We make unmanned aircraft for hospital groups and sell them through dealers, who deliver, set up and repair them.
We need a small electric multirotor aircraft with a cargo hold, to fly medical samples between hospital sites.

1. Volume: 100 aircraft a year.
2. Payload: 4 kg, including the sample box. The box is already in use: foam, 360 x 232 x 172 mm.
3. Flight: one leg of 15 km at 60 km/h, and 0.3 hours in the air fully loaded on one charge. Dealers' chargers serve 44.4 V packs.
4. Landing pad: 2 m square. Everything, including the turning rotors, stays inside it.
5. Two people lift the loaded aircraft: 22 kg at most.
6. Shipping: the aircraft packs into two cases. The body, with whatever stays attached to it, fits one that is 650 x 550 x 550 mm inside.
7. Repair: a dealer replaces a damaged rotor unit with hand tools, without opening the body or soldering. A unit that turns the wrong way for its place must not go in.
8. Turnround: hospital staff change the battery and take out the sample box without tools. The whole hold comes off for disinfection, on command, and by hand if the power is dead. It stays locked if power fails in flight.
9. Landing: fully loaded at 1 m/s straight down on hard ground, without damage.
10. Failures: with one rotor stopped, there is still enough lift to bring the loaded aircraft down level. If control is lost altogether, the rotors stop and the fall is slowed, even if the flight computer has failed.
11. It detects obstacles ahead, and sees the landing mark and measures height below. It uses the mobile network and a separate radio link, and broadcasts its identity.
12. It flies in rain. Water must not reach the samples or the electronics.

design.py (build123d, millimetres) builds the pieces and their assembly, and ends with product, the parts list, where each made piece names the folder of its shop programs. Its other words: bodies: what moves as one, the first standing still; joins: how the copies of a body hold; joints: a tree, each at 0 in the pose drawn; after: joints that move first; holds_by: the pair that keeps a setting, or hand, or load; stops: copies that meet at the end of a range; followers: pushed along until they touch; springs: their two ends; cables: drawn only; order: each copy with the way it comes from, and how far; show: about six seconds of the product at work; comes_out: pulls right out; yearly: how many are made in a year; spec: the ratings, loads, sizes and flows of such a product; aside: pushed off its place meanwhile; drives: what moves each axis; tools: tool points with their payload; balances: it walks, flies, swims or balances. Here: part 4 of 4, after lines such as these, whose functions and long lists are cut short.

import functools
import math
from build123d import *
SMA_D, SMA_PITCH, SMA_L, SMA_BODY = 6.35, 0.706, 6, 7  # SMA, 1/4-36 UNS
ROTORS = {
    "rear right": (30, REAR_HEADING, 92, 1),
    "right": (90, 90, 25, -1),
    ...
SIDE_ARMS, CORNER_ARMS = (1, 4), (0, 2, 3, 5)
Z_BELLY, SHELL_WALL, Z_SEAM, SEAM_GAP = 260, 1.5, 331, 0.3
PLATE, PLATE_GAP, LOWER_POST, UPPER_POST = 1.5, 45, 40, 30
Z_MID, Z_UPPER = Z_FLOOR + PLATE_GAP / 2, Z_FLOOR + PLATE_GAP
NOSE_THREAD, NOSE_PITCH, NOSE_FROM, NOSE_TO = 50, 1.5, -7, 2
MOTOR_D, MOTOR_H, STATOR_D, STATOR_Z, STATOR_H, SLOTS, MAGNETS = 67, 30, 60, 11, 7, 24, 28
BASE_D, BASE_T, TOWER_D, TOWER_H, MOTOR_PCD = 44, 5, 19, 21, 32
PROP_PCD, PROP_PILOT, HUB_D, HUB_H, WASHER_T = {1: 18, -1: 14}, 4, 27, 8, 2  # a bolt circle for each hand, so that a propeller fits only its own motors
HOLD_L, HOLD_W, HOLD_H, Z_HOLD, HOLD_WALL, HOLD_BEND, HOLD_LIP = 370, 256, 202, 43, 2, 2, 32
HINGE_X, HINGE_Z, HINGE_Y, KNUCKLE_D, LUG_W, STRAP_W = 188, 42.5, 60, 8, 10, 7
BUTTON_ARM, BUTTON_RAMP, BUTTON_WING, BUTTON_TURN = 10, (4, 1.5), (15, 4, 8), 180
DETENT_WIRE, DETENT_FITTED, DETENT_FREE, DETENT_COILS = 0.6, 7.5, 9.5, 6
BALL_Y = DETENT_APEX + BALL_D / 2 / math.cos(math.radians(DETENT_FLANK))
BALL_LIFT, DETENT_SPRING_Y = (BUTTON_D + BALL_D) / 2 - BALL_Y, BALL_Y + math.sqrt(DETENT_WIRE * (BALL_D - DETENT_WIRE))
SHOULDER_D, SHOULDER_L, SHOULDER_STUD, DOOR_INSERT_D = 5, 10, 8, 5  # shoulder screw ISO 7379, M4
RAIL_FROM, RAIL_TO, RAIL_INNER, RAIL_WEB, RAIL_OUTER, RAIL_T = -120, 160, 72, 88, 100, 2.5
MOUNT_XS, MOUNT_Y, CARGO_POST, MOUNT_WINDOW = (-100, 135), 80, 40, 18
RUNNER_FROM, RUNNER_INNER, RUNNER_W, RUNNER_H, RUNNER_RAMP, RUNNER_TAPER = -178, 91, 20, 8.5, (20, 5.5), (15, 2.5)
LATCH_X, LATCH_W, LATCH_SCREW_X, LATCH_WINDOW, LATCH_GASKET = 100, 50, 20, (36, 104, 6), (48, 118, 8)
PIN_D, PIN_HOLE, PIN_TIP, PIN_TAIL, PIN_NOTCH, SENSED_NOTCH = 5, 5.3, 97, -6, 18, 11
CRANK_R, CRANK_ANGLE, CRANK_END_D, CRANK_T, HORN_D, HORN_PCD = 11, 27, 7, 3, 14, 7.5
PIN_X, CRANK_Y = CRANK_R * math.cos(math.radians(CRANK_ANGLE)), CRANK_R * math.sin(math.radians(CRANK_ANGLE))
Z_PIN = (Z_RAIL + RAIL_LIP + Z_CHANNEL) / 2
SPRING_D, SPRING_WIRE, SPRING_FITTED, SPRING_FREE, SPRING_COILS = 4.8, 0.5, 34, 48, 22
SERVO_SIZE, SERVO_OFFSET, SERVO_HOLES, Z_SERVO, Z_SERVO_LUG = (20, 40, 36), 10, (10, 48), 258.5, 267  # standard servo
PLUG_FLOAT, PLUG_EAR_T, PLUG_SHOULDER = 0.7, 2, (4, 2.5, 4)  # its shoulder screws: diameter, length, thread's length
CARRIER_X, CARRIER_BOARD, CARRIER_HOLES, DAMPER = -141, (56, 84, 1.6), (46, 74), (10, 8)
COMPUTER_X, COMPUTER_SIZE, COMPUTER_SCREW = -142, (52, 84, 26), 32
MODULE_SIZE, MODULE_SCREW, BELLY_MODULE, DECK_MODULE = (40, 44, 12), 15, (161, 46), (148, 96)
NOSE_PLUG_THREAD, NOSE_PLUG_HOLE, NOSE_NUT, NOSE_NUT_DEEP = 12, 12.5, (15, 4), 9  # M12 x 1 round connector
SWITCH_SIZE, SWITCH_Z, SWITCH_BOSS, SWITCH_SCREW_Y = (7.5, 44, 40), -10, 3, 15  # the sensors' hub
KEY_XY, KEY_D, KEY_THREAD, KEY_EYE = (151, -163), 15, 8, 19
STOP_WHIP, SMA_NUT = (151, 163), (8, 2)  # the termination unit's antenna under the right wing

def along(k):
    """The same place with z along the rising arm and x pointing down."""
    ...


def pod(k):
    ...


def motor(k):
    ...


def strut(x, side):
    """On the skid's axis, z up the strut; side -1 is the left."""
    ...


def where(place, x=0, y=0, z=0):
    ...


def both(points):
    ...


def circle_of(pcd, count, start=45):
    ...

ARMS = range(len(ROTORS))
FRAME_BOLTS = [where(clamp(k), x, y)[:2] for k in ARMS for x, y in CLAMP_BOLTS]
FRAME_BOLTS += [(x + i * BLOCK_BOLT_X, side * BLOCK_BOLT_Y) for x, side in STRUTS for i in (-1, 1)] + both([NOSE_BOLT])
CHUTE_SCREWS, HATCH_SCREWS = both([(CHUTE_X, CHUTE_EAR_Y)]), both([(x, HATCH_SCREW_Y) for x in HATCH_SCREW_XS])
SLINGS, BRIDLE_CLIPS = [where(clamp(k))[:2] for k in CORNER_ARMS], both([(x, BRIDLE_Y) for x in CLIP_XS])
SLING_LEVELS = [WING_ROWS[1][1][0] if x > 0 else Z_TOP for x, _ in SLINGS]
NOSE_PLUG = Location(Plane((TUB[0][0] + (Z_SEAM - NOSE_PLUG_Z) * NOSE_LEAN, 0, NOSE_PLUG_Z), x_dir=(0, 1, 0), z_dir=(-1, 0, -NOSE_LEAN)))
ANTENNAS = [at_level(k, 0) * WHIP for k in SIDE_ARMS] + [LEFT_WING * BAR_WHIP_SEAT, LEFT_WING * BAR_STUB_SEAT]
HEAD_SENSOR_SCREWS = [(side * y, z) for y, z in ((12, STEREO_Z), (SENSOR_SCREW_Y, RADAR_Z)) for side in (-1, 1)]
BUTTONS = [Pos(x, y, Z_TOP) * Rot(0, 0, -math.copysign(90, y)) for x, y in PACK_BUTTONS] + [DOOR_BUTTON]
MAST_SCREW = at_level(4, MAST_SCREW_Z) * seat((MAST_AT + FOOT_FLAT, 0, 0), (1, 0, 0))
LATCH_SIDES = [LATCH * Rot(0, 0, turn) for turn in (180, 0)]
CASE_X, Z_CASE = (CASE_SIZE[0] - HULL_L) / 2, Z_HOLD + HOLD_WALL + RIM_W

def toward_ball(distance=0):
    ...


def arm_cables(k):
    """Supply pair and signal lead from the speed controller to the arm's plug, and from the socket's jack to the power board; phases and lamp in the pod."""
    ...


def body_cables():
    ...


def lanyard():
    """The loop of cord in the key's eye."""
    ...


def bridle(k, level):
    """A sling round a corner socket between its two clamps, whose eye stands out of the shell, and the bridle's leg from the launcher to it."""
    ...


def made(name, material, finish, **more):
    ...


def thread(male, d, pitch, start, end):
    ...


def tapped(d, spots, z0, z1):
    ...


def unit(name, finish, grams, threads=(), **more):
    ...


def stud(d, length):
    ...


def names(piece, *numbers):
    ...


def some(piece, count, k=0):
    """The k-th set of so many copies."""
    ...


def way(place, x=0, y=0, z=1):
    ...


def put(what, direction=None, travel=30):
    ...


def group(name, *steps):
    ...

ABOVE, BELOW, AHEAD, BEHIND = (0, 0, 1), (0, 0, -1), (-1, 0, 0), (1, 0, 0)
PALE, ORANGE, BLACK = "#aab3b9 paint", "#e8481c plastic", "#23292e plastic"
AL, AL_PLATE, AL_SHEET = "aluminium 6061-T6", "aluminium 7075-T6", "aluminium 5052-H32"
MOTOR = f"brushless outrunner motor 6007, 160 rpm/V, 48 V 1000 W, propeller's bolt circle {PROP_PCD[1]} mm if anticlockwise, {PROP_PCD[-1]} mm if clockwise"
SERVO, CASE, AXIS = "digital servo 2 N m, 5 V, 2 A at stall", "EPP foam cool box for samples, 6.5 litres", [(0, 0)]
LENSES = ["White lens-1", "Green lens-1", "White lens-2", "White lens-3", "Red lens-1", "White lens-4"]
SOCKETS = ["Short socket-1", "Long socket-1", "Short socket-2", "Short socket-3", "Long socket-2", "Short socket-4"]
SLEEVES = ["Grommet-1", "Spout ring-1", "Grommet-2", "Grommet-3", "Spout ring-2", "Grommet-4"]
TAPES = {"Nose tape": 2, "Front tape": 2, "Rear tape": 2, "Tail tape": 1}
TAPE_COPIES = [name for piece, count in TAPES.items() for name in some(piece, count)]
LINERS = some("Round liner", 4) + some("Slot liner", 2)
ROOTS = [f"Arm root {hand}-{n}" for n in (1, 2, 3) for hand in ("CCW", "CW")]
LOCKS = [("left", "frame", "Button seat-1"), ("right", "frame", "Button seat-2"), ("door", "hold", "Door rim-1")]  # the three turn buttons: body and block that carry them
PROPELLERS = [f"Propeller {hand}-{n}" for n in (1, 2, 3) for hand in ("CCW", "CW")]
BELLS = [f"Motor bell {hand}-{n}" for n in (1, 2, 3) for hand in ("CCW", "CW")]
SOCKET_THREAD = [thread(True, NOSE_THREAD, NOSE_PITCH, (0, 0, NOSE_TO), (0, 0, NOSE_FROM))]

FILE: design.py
SMA_JACK, SMA = ([thread(male, SMA_D, SMA_PITCH, (0, 0, 0), (0, 0, -SMA_L))] for male in (True, False))
MODULE_THREADS = tapped(3, [(-MODULE_SCREW, 0), (MODULE_SCREW, 0)], 0, 7)


def arm_joins(k):
    n = k + 1
    return [
        [SOCKETS[k], f"Arm clamp-{n}", "clamp"], [SOCKETS[k], f"Arm clamp-{n + 6}", "clamp"], [f"Socket pin-{n}", SOCKETS[k], "press"], [SLEEVES[k], SOCKETS[k], "glue"],
        [f"Arm tube-{n}", ROOTS[k], "glue"], [f"Root pin-{n}", ROOTS[k], "press"], [f"Tube plug-{n}", f"Arm tube-{n}", "glue"],
        [f"Motor plate-{n}", f"Tube plug-{n}", "glue"], [f"Plug pin-{n}", f"Tube plug-{n}", "press"],
        [f"Locating pin-{n}", f"Arm clamp-{n + 6}", "press"], [f"Holder pin-{n}", SOCKETS[k], "press"], [f"Jack holder-{n}", SOCKETS[k], "glue"],
        [f"Jack cushion-{n}", f"Jack holder-{n}", "glue"], [f"Arm jack-{n}", f"Jack cushion-{n}", "glue"], [f"Plug holder-{n}", ROOTS[k], "glue"], [f"Arm plug-{n}", f"Plug holder-{n}", "glue"],
        [f"Tube bung-{n}", f"Arm tube-{n}", "glue"], *[[name, f"Pod top-{n}", "press"] for name in some("Pod insert", 2, k)],
        [f"Speed controller-{n}", f"Pod cap-{n}", "glue"], [LENSES[k], f"Pod cap-{n}", "glue"], [f"Lamp board-{n}", LENSES[k], "glue"],
    ]


def socket_steps(k):
    n, out, up = k + 1, way(along(k)), way(along(k), -1, 0, 0)
    inward = [-v for v in out]
    threaded_on = [put(piece, inward, 150) for piece in (SLEEVES[k], f"Arm clamp-{n}", f"Arm clamp-{n + 6}")]
    return [group(f"jack {n}", put(f"Jack holder-{n}"), put(f"Jack cushion-{n}", out), put(f"Arm jack-{n}", out)),
            group(f"socket {n}", put(SOCKETS[k]), put(f"@jack {n}", inward, 150), put(f"Holder pin-{n}", up, 12), *threaded_on, put(f"Locating pin-{n}", up, 12),
                  put(f"Socket pin-{n}", way(along(k), 0, 1, 0), 45)),
            put(f"@socket {n}", ABOVE, 50)]


def arm_steps(k):
    n, out = k + 1, way(along(k))
    drive = [f"Motor base-{n}", f"Motor stator-{n}", f"Motor winding-{n}", *some("Motor bearing", 2, k), BELLS[k]]
    return [
        group(f"pod top {n}", put(f"Pod top-{n}"), put(some("Pod insert", 2, k), BELOW, 10)),
        group(f"pod bottom {n}", put(f"Pod cap-{n}"), put(f"Speed controller-{n}", ABOVE), put(f"Pod bowl-{n}", ABOVE), put(LENSES[k], ABOVE), put(f"Lamp board-{n}", ABOVE)),
        group(f"plug {n}", put(f"Plug holder-{n}"), put(f"Arm plug-{n}", out)),
        group(f"arm {n}", put(ROOTS[k]), put(f"@plug {n}", [-v for v in out]), put(f"Arm tube-{n}", out, 60), put(f"Root pin-{n}", way(along(k), 0, 1, 0), 45), put(f"Collar-{n}", out, 330),
              put(f"Tube bung-{n}", out, 50), put(f"Tube plug-{n}", out, 40), put(f"Motor plate-{n}", way(pod(k), 1, 0, 0), 35), put(f"Plug pin-{n}", way(along(k), -1, 0, 0), 40),
              put(f"@pod top {n}", ABOVE), put(drive, ABOVE, 40), put(some("Motor screw", 4, k), BELOW), put(f"@pod bottom {n}", BELOW), put(some("Pod screw", 2, k), BELOW)),
        put(f"Arm seal-{n}", out, 10), put(f"@arm {n}", out, 80),
    ]


def leg_steps(i):
    side = (-1, 1)[i]
    up = way(strut(0, side))
    ends = zip(some("Tee", 2, i), some("Skid knob", 2, i), (AHEAD, BEHIND))
    steps = [step for tee, knob, end in ends for step in (put(tee, end, 140), put(knob, end))]
    steps += [put(some(piece, 2, i), up, 80) for piece in ("Strut", "Ferrule", "Leg boss")]
    return [group(f"leg {i + 1}", put(f"Skid-{i + 1}"), *steps), put(f"@leg {i + 1}", [-v for v in up], 90), put(some("Leg screw", 2, i), up, 40)]


def detent_steps(n):
    return [put(f"{piece}-{n}", way(BUTTONS[n - 1], 0, 1, 0), 14) for piece in ("Detent spring", "Detent ball")]


def button_steps(n, direction):
    return [put(f"{piece}-{n}", direction) for piece in ("Button washer", "Turn button", "Friction ring", "Button screw")]


def rotors_at(turns):
    return {f"{name} rotor": hand * 360 * turns for name, (*_, hand) in ROTORS.items()}


product = {
    "name": "Six-rotor medical delivery aircraft",
    "yearly": 100,
    "balances": True,
    "pieces": {
        **made("Lower plate", AL_PLATE, "#2b2e31 anodised aluminium"), **made("Upper plate", AL_PLATE, "#2b2e31 anodised aluminium"),
        **made("Lower shell", "PC-ABS", PALE), **made("Upper shell", "PC-ABS", PALE), **made("Belly hatch", "PC-ABS", "#aab3b9 plastic"), **made("Hatch strip", AL_SHEET, "aluminium"),
        **made("Jack holder", "PA12", BLACK), **made("Plug holder", "PA12", BLACK), **made("Tube bung", "foam", "black foam"), **made("Parachute gasket", "foam", "black foam"),
        **made("Arm clamp", AL, "aluminium"), **made("Short socket", AL, "aluminium", threads=SOCKET_THREAD), **made("Long socket", AL, "aluminium", threads=SOCKET_THREAD),
        **made("Grommet", "foam", "black foam"), **made("Spout ring", "PA12", BLACK), **made("Leg block", "PA12", BLACK), **made("Nose bracket", "PA12", BLACK),
        **made("Arm root CCW", AL, PALE), **made("Arm root CW", AL, PALE), **made("Arm tube", AL, PALE), **made("Tube plug", AL, "aluminium"), **made("Motor plate", AL_PLATE, "aluminium"),
        **made("Collar", AL, "#566068 anodised aluminium", threads=[thread(False, NOSE_THREAD, NOSE_PITCH, (0, 0, NOSE_FROM), (0, 0, NOSE_TO + 0.5))]),
        **made("Pod top", "ASA", "#aab3b9 plastic"), **made("Pod bowl", "ASA", "#aab3b9 plastic"), **made("Pod cap", AL_SHEET, "#39444d anodised aluminium"),
        **{f"{colour} lens": {"folder": "lens", "material": "PC", "finish": finish} for colour, finish in (("White", "#f2f4f5 plastic"), ("Green", "#22c07a plastic"), ("Red", "#ff4a1e plastic"))},
        **made("Lamp board", "FR4", "white plastic"), **made("Propeller washer", AL_SHEET, "#2b2e31 anodised aluminium"),
        **made("Leg boss", "PA12", PALE), **made("Ferrule", AL, "#2b2e31 anodised aluminium"), **made("Strut", AL_PLATE, "#23292e anodised aluminium"),
        **made("Skid", AL_PLATE, "#23292e anodised aluminium"), **made("Tee", "PA12", BLACK), **made("Skid knob", "rubber EPDM", "black rubber"),
        **made("Left rail", "aluminium 6063-T6", "#2b2e31 anodised aluminium"), **made("Right rail", "aluminium 6063-T6", "#2b2e31 anodised aluminium"),
        **made("Latch housing", "PA12", BLACK), **made("Latch pin", "stainless steel 303", "stainless steel"), **made("Latch spring", "stainless steel 304", "stainless steel"),
        **made("Latch crank", "stainless steel 304", "stainless steel"), **made("Latch gasket", "foam", "black foam"),
        **made("Hull", "ASA", ORANGE), **made("Hold front", "ASA", ORANGE), **made("Hold roof", "ASA", ORANGE), **made("Door", "ASA", ORANGE), **made("Door panel", "foam", "black foam"),
        **made("Front rim", "PA12", "#e8481c paint"), **made("Door rim", "PA12", BLACK), **made("Hinge bar", "PA12", BLACK), **made("Turn button", "PA12", BLACK),
        **made("Button seat", "PA12", BLACK), **made("Detent spring", "stainless steel 304", "stainless steel"),
        **made("Floor mat", "foam", "black foam"), **made("Left runner", "acetal (POM)", BLACK), **made("Right runner", "acetal (POM)", BLACK), **made("Backing strip", AL_SHEET, "aluminium"),
        **made("Battery tray", "PA12", BLACK), **made("Battery gasket", "foam", "black foam"), **made("Power board", "FR4", "green plastic"), **made("Carrier board", "FR4", "green plastic"),
        **made("Truss", "PA12", "#868f96 paint"), **made("Head", "PA12", BLACK), **made("Head cover", "PA12", BLACK),
        **made("Mast foot", "PA12", PALE), **made("Mast", AL, "#23292e anodised aluminium"), **made("Whip holder", "PA12", BLACK), **made("Antenna bar", "PA12", BLACK),

        "Motor base": unit(MOTOR, "#2b2e31 anodised aluminium", 26, tapped(4, circle_of(MOTOR_PCD, 4), 0, BASE_T)),
        "Motor stator": unit(MOTOR, "steel", 52), "Motor winding": unit(MOTOR, "copper", 46), "Motor bearing": unit(MOTOR, "steel", 4),
        **{f"Motor bell {name}": unit(MOTOR, "#2b2e31 anodised aluminium", 78, tapped(3, circle_of(PROP_PCD[hand], 4), MOTOR_H, TOWER_H + 2))
           for name, hand in (("CCW", 1), ("CW", -1))},
        "Propeller CCW": unit(f"balanced carbon propeller 22 x 7.2 inch, anticlockwise, bolt circle {PROP_PCD[1]} mm", "#1c2329 plastic", 48),
        "Propeller CW": unit(f"balanced carbon propeller 22 x 7.2 inch, clockwise, bolt circle {PROP_PCD[-1]} mm", "#1c2329 plastic", 48),
        "Speed controller": unit("field-oriented speed controller 48 V 40 A, PWM input and telemetry, with 5 V lamp output, potted", "#3a3f44 anodised aluminium", 38),
        "Arm plug": unit("XT30(2+2) connector, pin half, 15 A and 30 A peak", BLACK, 2), "Arm jack": unit("XT30(2+2) connector, socket half, 15 A and 30 A peak", BLACK, 2),
        "Servo case": unit(SERVO, BLACK, 56), "Servo horn": unit(SERVO, "aluminium", 4, tapped(2, circle_of(HORN_PCD, 2, 90), 0, 3.5)),
        "Pin sensor": unit("inductive proximity switch 4 mm, range 1.5 mm, 5 V", "stainless steel", 2),
        "Battery": unit("lithium battery pack 12S 44.4 V 20 Ah, 150 A, with protection board, thermistor, power button, switched drive output and 3 A auxiliary output", "#59626a plastic", 4400),
        "Battery socket": unit("floating blind-mate anti-spark battery connector 150 A, with auxiliary and signal pins", "#e0b020 plastic", 34),
        "Flight controller": unit("autopilot module with three inertial units and two barometers, 5 V 3 W", "#d9711c anodised aluminium", 24),
        "Mission computer": unit("mission computer with heat sink, 12 V 10 W", "#3a3f44 anodised aluminium", 130, tapped(3, both([(0, COMPUTER_SCREW)]), 0, 7)),
        "Modem": unit("5G modem, 12 V 4 W", "aluminium", 34, MODULE_THREADS), "Radio": unit("telemetry radio, 5 V 1.5 W", "aluminium", 28, MODULE_THREADS),
        "Beacon": unit("remote identity beacon, 5 V 0.5 W", "#2f5f9e plastic", 22, MODULE_THREADS),
        "Termination receiver": unit("flight termination receiver with arming and trigger inputs, fall sensor and its own protected cell, 5 V 0.5 W", "#c0281e plastic", 40, MODULE_THREADS),
        "Parachute": unit("parachute 4.5 m2 in its spring launcher, with safety pin and four-leg bridle, for 20 kg", "#8d969c plastic", 500),
        "Sensor hub": unit("five-port Ethernet switch with 12 V to 5 V 2 A converter, potted, 0.7 W", "#2f5f9e plastic", 18,
                           [thread(False, 3, 0.5, (0, side * SWITCH_SCREW_Y, 0), (-6, side * SWITCH_SCREW_Y, 0)) for side in (-1, 1)]),
        "Stereo camera": unit("stereo camera, 5 V 2 W", "#14181b plastic", 42, [thread(False, 3, 0.5, (0, y, 0), (7, y, 0)) for y, _ in HEAD_SENSOR_SCREWS[:2]]),
        "Radar": unit("77 GHz obstacle radar, 5 V 2 W", "#14181b plastic", 40, [thread(False, 3, 0.5, (0, y, 0), (7, y, 0)) for y, _ in HEAD_SENSOR_SCREWS[2:]]),
        "Landing camera": unit("sealed landing camera, 5 V 1 W", "#7f8a93 anodised aluminium", 14), "Range finder": unit("sealed laser range finder, 5 V 0.5 W", "#14181b plastic", 10),
        "Nose plug": unit("M12 x 1 round connector, 8 poles, with plug", BLACK, 24, [thread(True, NOSE_PLUG_THREAD, 1, (0, 0, 0), (0, 0, -14))]),
        "Nose nut": unit("locknut M12 x 1 for round connectors", "nickel", 3, [thread(False, NOSE_PLUG_THREAD, 1, (0, 0, 0), (0, 0, NOSE_NUT[1]))]),
        "Cable grommet": unit("rubber cable grommet for 4.5 mm cable, 8 mm hole", "black rubber", 0.6, material="rubber EPDM"),
        "GNSS antenna": unit("RTK satellite receiver with compass, 5 V 0.5 W", BLACK, 34),
        "Antenna jack": unit("SMA jack for coaxial cable", "brass", 2, SMA_JACK), "Whip antenna": unit("whip antenna, SMA", BLACK, 16, SMA), "Stub antenna": unit("stub antenna, SMA", BLACK, 5, SMA),
        "Bulkhead jack": unit("SMA bulkhead jack for coaxial cable", "brass", 3, [thread(True, SMA_D, SMA_PITCH, (0, 0, 0), (0, 0, -SHELL_WALL - SMA_NUT[1] - SMA_L))]),
        "Jack nut": unit("SMA nut 1/4-36", "brass", 0.5, [thread(False, SMA_D, SMA_PITCH, (0, 0, 0), (0, 0, SMA_NUT[1]))]),
        "Power key": unit("key switch for the drives, its key captive when on", BLACK, 12, [thread(True, KEY_THREAD, 1, (0, 0, 7), (0, 0, 0))]),
        "Sample case": unit(CASE, "white foam", 200, material="foam", prop=True), "Case lid": unit(CASE, "white foam", 70, material="foam", prop=True),
        "Plate spacer": unit("aluminium hexagon spacer M3 x 45", "aluminium", 3, tapped(3, AXIS, 0, 9) + tapped(3, AXIS, PLATE_GAP, PLATE_GAP - 9)),
        "Lower post": unit("aluminium hexagon standoff M3 x 40", "aluminium", 3, stud(3, 8) + tapped(3, AXIS, LOWER_POST, LOWER_POST - 9)),
        "Upper post": unit("aluminium hexagon standoff M3 x 30", "aluminium", 2, stud(3, 8) + tapped(3, AXIS, UPPER_POST, UPPER_POST - 9)),
        **{name: unit(f"aluminium hexagon spacer M4 x {length}", "aluminium", length / 10, tapped(4, AXIS, 0, 12) + tapped(4, AXIS, length, length - 12))
           for name, length in (("Cargo post", CARGO_POST), ("Button post", UPPER_POST), ("Parachute post", UPPER_POST))},
        "Cargo mount": unit("rubber bush 14 x 5 on a flanged steel sleeve, for M4 and an 8 mm hole", "black rubber", 3),
        "Cargo cushion": unit("rubber ring 12 x 6 x 3.5", "black rubber", 0.4, material="rubber EPDM"),
        "Snubber washer": unit("large washer ISO 7093 M4", "stainless steel", 0.8),
        "Shell grommet": unit("rubber membrane grommet for a 12 mm hole", "black rubber", 0.5, material="rubber EPDM"),
        "Bridle clip": unit("self-adhesive clip for 3 mm cord", BLACK, 0.3, material="PA6"),
        "Jack cushion": unit("double-sided closed-cell foam tape 6 x 1.5, cut to length", "black foam", 0.1, material="foam"),
        "Round liner": unit("rubber grommet for a 24 mm hole", "black rubber", 1, material="rubber EPDM"),
        "Slot liner": unit("rubber edging for 1.5 mm sheet, cut to length", "black rubber", 1, material="rubber EPDM"),
        **{name: unit("self-adhesive closed-cell foam tape 10 x 2, cut to length", "black foam", 0.5, material="foam") for name in TAPES},
        "Damper": unit("silicone gel mount 10 x 8, M3, 0.8 N/mm in shear", "black rubber", 2, stud(3, 5) + tapped(3, AXIS, DAMPER[1], DAMPER[1] - 5)),  # the head swings at 20 to 30 Hz on them
        "Ball damper": unit("hollow silicone ball damper 10 x 8, 0.3 N/mm", "#3f7fd0 rubber", 0.3, material="silicone"),  # the autopilot at 26 Hz
        "Board spacer": unit("nylon spacer 6 x 8 for M3", "white plastic", 0.2, material="PA6"),
        "Hinge pin": unit("centre-grooved pin ISO 8742 3 x 24", "stainless steel", 1.3),
        "Button screw": unit("shoulder screw ISO 7379 5 x 10, M4, 12.9, zinc flake", "zinc steel", 4, stud(4, SHOULDER_STUD)),
        "Socket screw": unit("low-head shoulder screw 4 x 2.5, M3", "stainless steel", 1.2, stud(3, PLUG_SHOULDER[2])),

        **{name: {"bought": size, **({"finish": "stainless steel"} if size.startswith(("ISO", "TAPPING", "BALL")) else {})} for size, uses in {
            "ISO7380 M3x6": ("Module screw", "Door screw", "Hatch screw"), "ISO7380 M3x8": ("Shell screw", "Latch screw", "Head screw"), "ISO7380 M3x10": ("Bar screw", "Hub screw", "Mast screw"),
            "ISO7380 M3x16": ("Runner screw", "Power board screw"), "ISO7380 M3x25": ("Pod screw",), "ISO7380 M4x8": ("Motor screw", "Post screw"),
            "ISO7380 M4x16": ("Parachute screw",), "ISO7380 M4x20": ("Mount screw",), "BALL 4": ("Detent ball",),
            "ISO4762 M4x55": ("Frame bolt",), "ISO7380 M5x16": ("Leg screw",), "ISO4762 M2x6": ("Crank screw",), "ISO4762 M3x8": ("Sensor screw",), "ISO4762 M3x16": ("Propeller screw",),
            "TAPPING 2.9x9.5": ("Servo screw", "Cover screw", "Seat screw"), "TAPPING 2.9x13": ("Saddle screw",), "TAPPING 2.9x19": ("Truss screw",),
            "ISO10511 M4": ("Frame nut",), "ISO4032 M3": ("Bar nut",), "ISO4035 M8x1": ("Key nut",), "ISO7089 M4": ("Button washer",), "ORING 5x1.5": ("Friction ring",), "ORING 34x1.5": ("Arm seal",),
            "INSERT M3x4": ("Pod insert", "Hinge insert", "Mast insert"), "INSERT M3x5": ("Tray insert", "Latch insert", "Head insert"), "INSERT M4x6": ("Door insert",),
            "ISO2338 3x6": ("Locating pin",), "ISO2338 3x8": ("Holder pin",), "ISO2338 3x32": ("Plug pin",), "ISO2338 4x40": ("Socket pin", "Root pin"),
        }.items() for name in uses},
    },
    "bodies": {
        "frame": ["Lower plate-1"],
        **{f"{name} rotor": [BELLS[k], PROPELLERS[k], f"Propeller washer-{k + 1}", *some("Propeller screw", 4, k)] for k, name in enumerate(ROTORS)},
        "latch crank": ["Servo horn-1", "Latch crank-1", *some("Crank screw", 2)], "left pin": ["Latch pin-1"], "right pin": ["Latch pin-2"],
        "hold": ["Hull-1", "Hold front-1", "Front rim-1", "Door rim-1", "Hold roof-1", "Floor mat-1", "Left runner-1", "Right runner-1", *some("Backing strip", 2),
                 *some("Runner screw", 8), *some("Hinge pin", 2), "Door insert-1", "Button washer-3", "Friction ring-3", "Button screw-3", "Detent spring-3"],
        "door": ["Door-1", "Door panel-1", "Hinge bar-1", *some("Hinge insert", 4), *some("Door screw", 4)], "door button": ["Turn button-3"], "case": ["Sample case-1", "Case lid-1"],
        "battery": ["Battery-1"], "left button": ["Turn button-1"], "right button": ["Turn button-2"],
        **{f"{name} ball": [f"Detent ball-{n}"] for n, (name, *_) in enumerate(LOCKS, 1)},
    },
    # Screws into metal have thread locker and the collars' threads a nylon patch; neither is drawn
    "joins": [
        *[join for k in ARMS for join in arm_joins(k)],
        *[[f"{a}-{n}", f"{b}-{n}", "glue"] for n in (1, 2, 3, 4) for a, b in (("Strut", "Tee"), ("Strut", "Ferrule"), ("Leg boss", "Ferrule"))],
        *[[f"{piece}-{n}", f"Skid-{(n + 1) // 2}", "glue"] for n in (1, 2, 3, 4) for piece in ("Tee", "Skid knob")],
        *[[piece, "Hull-1", "glue"] for piece in ("Hold front-1", "Front rim-1", "Door rim-1", "Hold roof-1", "Floor mat-1")], ["Hold front-1", "Front rim-1", "glue"], ["Door panel-1", "Door-1", "glue"],
        *[[piece, "Door rim-1", "press"] for piece in ("Hinge pin-1", "Hinge pin-2", "Door insert-1")],
        ["Latch gasket-1", "Latch housing-1", "glue"], *[[sensor, "Latch housing-1", "glue"] for sensor in some("Pin sensor", 2)],
        *[[name, host, "press"] for piece, count, host in (("Tray insert", 6, "Battery tray-1"), ("Latch insert", 4, "Latch housing-1"), ("Hinge insert", 4, "Hinge bar-1")) for name in some(piece, count)],
        *[[name, "Lower shell-1", "glue"] for name in TAPE_COPIES + some("Hatch strip", 2) + some("Whip holder", 2)],
        *[[name, "Upper shell-1", "glue"] for name in some("Bridle clip", len(BRIDLE_CLIPS))],
        ["Battery gasket-1", "Upper shell-1", "glue"], ["Parachute gasket-1", "Upper shell-1", "glue"], ["Flight controller-1", "Carrier board-1", "solder"],
        *[[f"Head insert-{n}", "Head-1" if n < 3 else "Head cover-1", "press"] for n in (1, 2, 3, 4)], ["Landing camera-1", "Head-1", "glue"], ["Range finder-1", "Head-1", "glue"],
        ["Nose nut-1", "Nose bracket-1", "glue"], *[[f"Antenna jack-{n}", host, "glue"] for n, host in enumerate((*some("Whip holder", 2), "Antenna bar-1", "Antenna bar-1"), 1)],
        ["Mast insert-1", "Mast foot-1", "press"], ["GNSS antenna-1", "Mast-1", "glue"],
    ],
    "joints": [
        *[{"name": f"{name} rotor", "type": "hinge", "on": "frame", "moves": f"{name} rotor", "at": where(motor(k), z=MOTOR_H / 2), "axis": ABOVE} for k, name in enumerate(ROTORS)],
        {"name": "latch", "type": "hinge", "on": "frame", "moves": "latch crank", "at": (LATCH_X, 0, Z_SERVO), "axis": BELOW, "range": [0, 2 * CRANK_ANGLE]},
        *[{"name": f"{name} pin", "type": "slide", "on": "frame", "moves": f"{name} pin", "at": where(place, PIN_X, 40), "axis": way(place, 0, -1, 0), "range": [0, 2 * CRANK_Y]}
          for name, place in zip(("left", "right"), LATCH_SIDES)],
        {"name": "hold", "type": "slide", "on": "frame", "moves": "hold", "at": (0, 0, Z_PIN), "axis": BEHIND, "range": [0, RAIL_TO - RUNNER_FROM + 5], "comes_out": True, "after": {"latch": 2 * CRANK_ANGLE}},
        *[{"name": f"{name} button", "type": "hinge", "on": body, "moves": f"{name} button", "at": where(place), "axis": way(place), "range": [0, BUTTON_TURN],
           "holds_by": [f"Friction ring-{n}", f"Turn button-{n}"]} for n, (name, body, _), place in zip((1, 2, 3), LOCKS, BUTTONS)],
        *[{"name": f"{name} ball", "type": "slide", "on": body, "moves": f"{name} ball", "at": where(place * toward_ball(BALL_Y)), "axis": way(place, 0, -1, 0), "range": [0, BALL_LIFT]}
          for (name, body, _), place in zip(LOCKS, BUTTONS)],
        {"name": "door", "type": "hinge", "on": "hold", "moves": "door", "at": (HINGE_X, 0, HINGE_Z), "axis": (0, 1, 0), "range": [0, 90], "after": {"door button": BUTTON_TURN}, "holds_by": "hand"},
        {"name": "case", "type": "slide", "on": "hold", "moves": "case", "at": (0, 0, Z_CASE), "axis": BEHIND, "range": [0, HOLD_L], "comes_out": True, "after": {"door button": BUTTON_TURN, "door": 90}},
        {"name": "battery", "type": "slide", "on": "frame", "moves": "battery", "at": (0, 0, Z_MID), "axis": ABOVE, "range": [0, 90], "comes_out": True, "holds_by": "hand", "after": {"left button": BUTTON_TURN, "right button": BUTTON_TURN}},
    ],
    "stops": [{"joint": "door", "at": 90, "between": ["Hinge bar-1", "Hull-1"]}, {"joint": "hold", "at": 0, "between": ["Left runner-1", "Left rail-1"]},
              *[{"joint": f"{name} button", "at": at, "between": [f"Turn button-{n}", block]} for n, (name, _, block) in enumerate(LOCKS, 1) for at in (0, BUTTON_TURN)],
              {"joint": "battery", "at": 0, "between": ["Battery-1", "Battery tray-1"]}],
    "followers": [*[{"joint": f"{name} pin", "between": [f"Latch pin-{n}", "Latch crank-1"], "toward": -1} for n, name in ((1, "left"), (2, "right"))],
                  *[{"joint": f"{name} ball", "between": [f"Detent ball-{n}", f"Turn button-{n}"], "toward": -1} for n, (name, *_) in enumerate(LOCKS, 1)]],
    "springs": [*[{"copy": f"Latch spring-{n}", "from": ["frame", where(place, PIN_X, PIN_TAIL - SPRING_FITTED)], "to": [f"{name} pin", where(place, PIN_X, PIN_TAIL)]}
                  for n, name, place in zip((1, 2), ("left", "right"), LATCH_SIDES)],
                *[{"copy": f"Detent spring-{n}", "from": [body, where(place * toward_ball(DETENT_SPRING_Y + DETENT_FITTED))], "to": [f"{name} ball", where(place * toward_ball(DETENT_SPRING_Y))]}
                  for n, (name, body, _), place in zip((1, 2, 3), LOCKS, BUTTONS)]],
    # The blades have a thrust coefficient of 0.055. Loaded to 18.5 kg it hovers at 4100 rpm and 0.75 N m a rotor, empty at 3600 rpm;
    #   at 5700 rpm a rotor takes 1.46 N m and lifts 60 N, nearly twice its share. Under that load the winding allows 6400 rpm on 44.4 V.
    "drives": [
        *[{"joint": f"{name} rotor", "by": [f"Motor stator-{k + 1}", BELLS[k]], "rated": 1.0, "peak": 1.8, "speed": 5700 * 6} for k, name in enumerate(ROTORS)],
        {"joint": "latch", "by": ["Servo case-1", "Servo horn-1"], "rated": 1.0, "peak": 2.0, "speed": 300},
    ],
    "tools": [{"on": "Hull-1", "at": (0, 0, Z_HOLD + HOLD_H / 2), "payload_kg": 4}],
    # Rails: the pack's drive output, 44.4 V, reaches the power board through its socket and two 8 AWG leads, 51 A in loaded hover and 135 A at peak.
    #   Its auxiliary output, 3 A, is on whenever its button is. Three converters, each behind its own fuse, give 3 A each:
    #   12 V from the auxiliary output (mission computer, modem, and through the computer the head), 5 V A from the drive output and 5 V B from the auxiliary one.
    #   A and B meet through diodes on the carrier board (flight controller, radio, beacon, GNSS, termination receiver's charger); B also feeds servo and pin sensors.
    #   Either alone takes the carrier's 1.3 A, through two contacts of the trunk.
    # Rotors: each motor hangs by three phase leads on the 40 A controller in its pod, which takes 23 A at peak through a 30 A fuse of its own, a 14 AWG pair and
    #   XT30 plugs at the board and the arm's root. Each socket has its own throttle line from the flight controller, so an arm has no address,
    #   and the key pin admits only an arm of the right hand. The controller finds the rotor's angle from the phases, brakes it electrically and feeds the lamp.
    # Latch: the servo and the two pin sensors plug into the power board; their signals run in the trunk and the motors' lead to the flight controller. They work with the drives off.
    # Sensors: cameras, radar and range finder plug into the hub in the head, which gives them 5 V; the nose plug carries its 12 V on four poles and Ethernet on four.
    #   The GNSS receiver reaches the carrier board down its mast. Antennas: left whips to the modem, right whip to the radio, stub to the beacon,
    #   the whip under the right wing to the termination receiver.
    # Stop: the key and the termination receiver's contact lie in series in the loop that holds the pack's drive output on. On the ground the key cuts all six drives
    #   and nothing else; in flight the flight controller bridges it through an optocoupler on the power board.
    # Parachute: neither the loop nor a loss of supply fires it. The receiver is armed only by the flight controller's AIRBORNE line, and the launcher only with its safety pin out.
    #   Armed, it opens its contact and half a second later fires from its own cell: on the radio command, on the flight controller's FIRE line,
    #   when that one's heartbeat stops, or when its own sensor finds a fall or tumble.
    # Bridle: four slings of 3 mm UHMWPE cord, 9 kN a strand, lie round the corner sockets; soft shackles join them outside the shell to the launcher's four legs,
    #   which meet 600 above the centre of mass, so that the aircraft hangs level. The opening shock is 2.7 kN at most.
    # The plugs at the boards and the service loops are left out, and a bundle of signal cores is drawn as one cable
    "cables": [lead for k in ARMS for lead in arm_cables(k)] + body_cables() + [lanyard()] + [cord for k, level in zip(CORNER_ARMS, SLING_LEVELS) for cord in bridle(k, level)],
    # The slings go round the sockets before the deck goes on, and are drawn up through their grommets as the upper shell is lowered.
    # The lower shell carries the antenna jacks; their leads and the key's are plugged in while it hangs a hand's width under the frame.
    "order": [
        put("Lower plate-1"), put(LINERS, ABOVE, 10),
        group("tray", put("Battery tray-1"), put(some("Tray insert", 4), BELOW, 10), put(names("Tray insert", 5, 6), ABOVE), put("Battery socket-1", ABOVE, 40), put(some("Socket screw", 2), ABOVE)), put("@tray", ABOVE, 40),
        put(some("Board spacer", 4), BELOW), put("Power board-1", BELOW), put(some("Power board screw", 4), BELOW),
        put(["Mission computer-1", "Modem-1", "Radio-1"], BELOW), put(some("Module screw", 6), ABOVE),
        put(some("Cargo post", 4), BELOW), put(some("Post screw", 4), ABOVE), put(some("Plate spacer", 4), ABOVE), put(some("Lower post", 4), BELOW),
        *[step for k in ARMS for step in socket_steps(k)], put(some("Leg block", 4), ABOVE),
        group("nose", put("Nose bracket-1"), put("Nose nut-1", way(NOSE_PLUG, z=-1), 15)), put("@nose", ABOVE),
        group("carrier", put("Carrier board-1"), put("Flight controller-1", ABOVE)),
        group("deck", put("Upper plate-1"), put(some("Round liner", 4, 1) + some("Ball damper", 4) + some("Button post", 2) + some("Parachute post", 2), ABOVE),
              put(some("Post screw", 4, 1), BELOW), put("@carrier", ABOVE),
              put(["Beacon-1", "Termination receiver-1"], ABOVE), put(names("Module screw", 7, 8, 9, 10), BELOW)),
        put("@deck", ABOVE, 60), put(some("Frame bolt", len(FRAME_BOLTS)), ABOVE, 70), put(some("Frame nut", len(FRAME_BOLTS)), BELOW, 10), put(some("Upper post", 4), ABOVE),
        group("belly", put("Lower shell-1"), put(["Antenna bar-1", "Power key-1", *some("Whip holder", 2)], BELOW), put(some("Bar screw", 2), BELOW),
              put([*some("Bar nut", 2), "Key nut-1", "Bulkhead jack-1"], ABOVE, 60), put("Jack nut-1", BELOW),
              *[put(name, way(place, z=-1)) for name, place in zip(some("Antenna jack", 4), ANTENNAS)],
              put(some("Hatch strip", 2) + TAPE_COPIES, ABOVE, 80)),
        put("@belly", BELOW, 90), put(some("Shell screw", 4), BELOW), put(some("Saddle screw", 4), BELOW),
        group("servo", put(["Servo case-1", "Servo horn-1"]), put("Latch crank-1", BELOW), put(some("Crank screw", 2), BELOW)),
        group("latch", put("Latch housing-1"), put(some("Latch insert", 4), ABOVE, 10), put("Latch gasket-1", ABOVE),
              *[step for n, place in zip((1, 2), LATCH_SIDES) for step in (
                  put(f"Latch spring-{n}", way(place, 0, 1, 0), 135), put(f"Latch pin-{n}", way(place, 0, 1, 0), 100), put(f"Pin sensor-{n}", ABOVE))],
              put("@servo", ABOVE), put(some("Servo screw", 4), ABOVE, 40), put("Left rail-1", (0, -1, 0)), put("Right rail-1", (0, 1, 0)), put(some("Latch screw", 4), ABOVE), put(some("Cargo mount", 4), ABOVE)),
        put("@latch", BELOW, 60), *[put(some(piece, 4), BELOW) for piece in ("Cargo cushion", "Snubber washer", "Mount screw")],
        {"put": ["Belly hatch-1"], "path": [(0, 0, -1.5), (-4, 0, 0), (0, 0, -30)]}, put(some("Hatch screw", len(HATCH_SCREWS)), BELOW), *leg_steps(0), *leg_steps(1),
        group("top", put("Upper shell-1"), put(["Battery gasket-1", "Parachute gasket-1", *some("Button seat", 2), *some("Shell grommet", 5), *some("Bridle clip", len(BRIDLE_CLIPS))], ABOVE),
              put(some("Seat screw", 4), BELOW, 60)),
        put("@top", ABOVE, 70), put(some("Shell screw", 4, 1), ABOVE), put("Parachute-1", ABOVE, 100), put(some("Parachute screw", 2), ABOVE),
        group("foot", put("Mast foot-1"), put("Mast insert-1", way(MAST_SCREW), 10)), put("@foot", ABOVE), put(names("Saddle screw", 5, 6), ABOVE, 40),
        group("mast", put("Mast-1"), put("GNSS antenna-1", ABOVE)), put("@mast", ABOVE), put("Mast screw-1", way(MAST_SCREW)),
        *[step for k in ARMS for step in arm_steps(k)],
        put("Nose plug-1", way(NOSE_PLUG)), put("Truss-1", AHEAD), put(some("Truss screw", 4), AHEAD),
        group("head cover", put("Head cover-1"), put([*names("Head insert", 3, 4), "Cable grommet-1"], BEHIND, 10), put("Sensor hub-1", AHEAD), put(some("Hub screw", 2), BEHIND)),
        group("head", put("Head-1"), put(some("Head insert", 2), ABOVE, 10), put(["Stereo camera-1", "Radar-1"], BEHIND, 70), put(some("Sensor screw", 4), AHEAD),
              put(["Landing camera-1", "Range finder-1"], BELOW), put("@head cover", BEHIND), put(some("Cover screw", 2), BEHIND),
              put(some("Damper", 2), ABOVE), put(some("Damper", 2, 1), BEHIND)),
        put("@head", BELOW, 100), put(some("Head screw", 2), ABOVE), put(some("Head screw", 2, 1), BEHIND, 15),
        *[put(name, way(place, z=-1)) for name, place in zip([*some("Whip antenna", 3), "Stub antenna-1"], ANTENNAS)], put("Whip antenna-4", BELOW),
        *detent_steps(1), *detent_steps(2), put("Battery-1", ABOVE, 90), *button_steps(1, ABOVE), *button_steps(2, ABOVE),
        group("door", put("Hinge bar-1"), put(some("Hinge insert", 4), AHEAD, 10), put("Door-1", AHEAD), put(some("Door screw", 4), AHEAD), put("Door panel-1", AHEAD)),
        group("hold", put("Hull-1"), put(["Hold roof-1", "Floor mat-1"], BEHIND, 370), put(some("Backing strip", 2), BEHIND, 345), put(["Left runner-1", "Right runner-1"], ABOVE),
              put(some("Runner screw", 8), ABOVE), put("Front rim-1", AHEAD), put("Hold front-1", AHEAD), put("Door rim-1", BEHIND), put("Door insert-1", BEHIND), *detent_steps(3),
              put(["Sample case-1", "Case lid-1"], BEHIND, 380), put("@door", BEHIND), put("Hinge pin-1", (0, -1, 0)), put("Hinge pin-2", (0, 1, 0)), *button_steps(3, BEHIND)),
        {**put("@hold", BEHIND, 410), "aside": {"Latch pin-1": (0, 2 * CRANK_Y, 0), "Latch pin-2": (0, -2 * CRANK_Y, 0)}},
        put(PROPELLERS, ABOVE), put(some("Propeller washer", 6), ABOVE), put(some("Propeller screw", 24), ABOVE),
    ],
    "show": [
        {"move": {"door button": BUTTON_TURN}, "seconds": 0.3}, {"move": {"door": 90}, "seconds": 0.5}, {"move": {"case": 200}, "seconds": 0.6}, {"move": {"case": 0}, "seconds": 0.6},
        {"move": {"door": 0}, "seconds": 0.5}, {"move": {"door button": 0}, "seconds": 0.3},
        {"move": {"latch": 2 * CRANK_ANGLE}, "seconds": 0.3}, {"move": {"hold": 90}, "seconds": 0.4}, {"move": {"hold": 0}, "seconds": 0.4}, {"move": {"latch": 0}, "seconds": 0.3},
        {"light": True, "seconds": 0.2}, {"move": rotors_at(6), "seconds": 2.6, "steady": True},
    ],
    "spec": {
        "grams": 13000,
        "volts": 44.4, "watts": 2250, "run_hours": 0.3,
        "loads": [{"on": "Hull-1", "newtons": 40, "way": BELOW, "at": (0, 0, Z_CASE)}, *[{"on": f"Motor plate-{k + 1}", "newtons": 60, "way": ABOVE, "at": where(motor(k))} for k in ARMS]],
    },
}
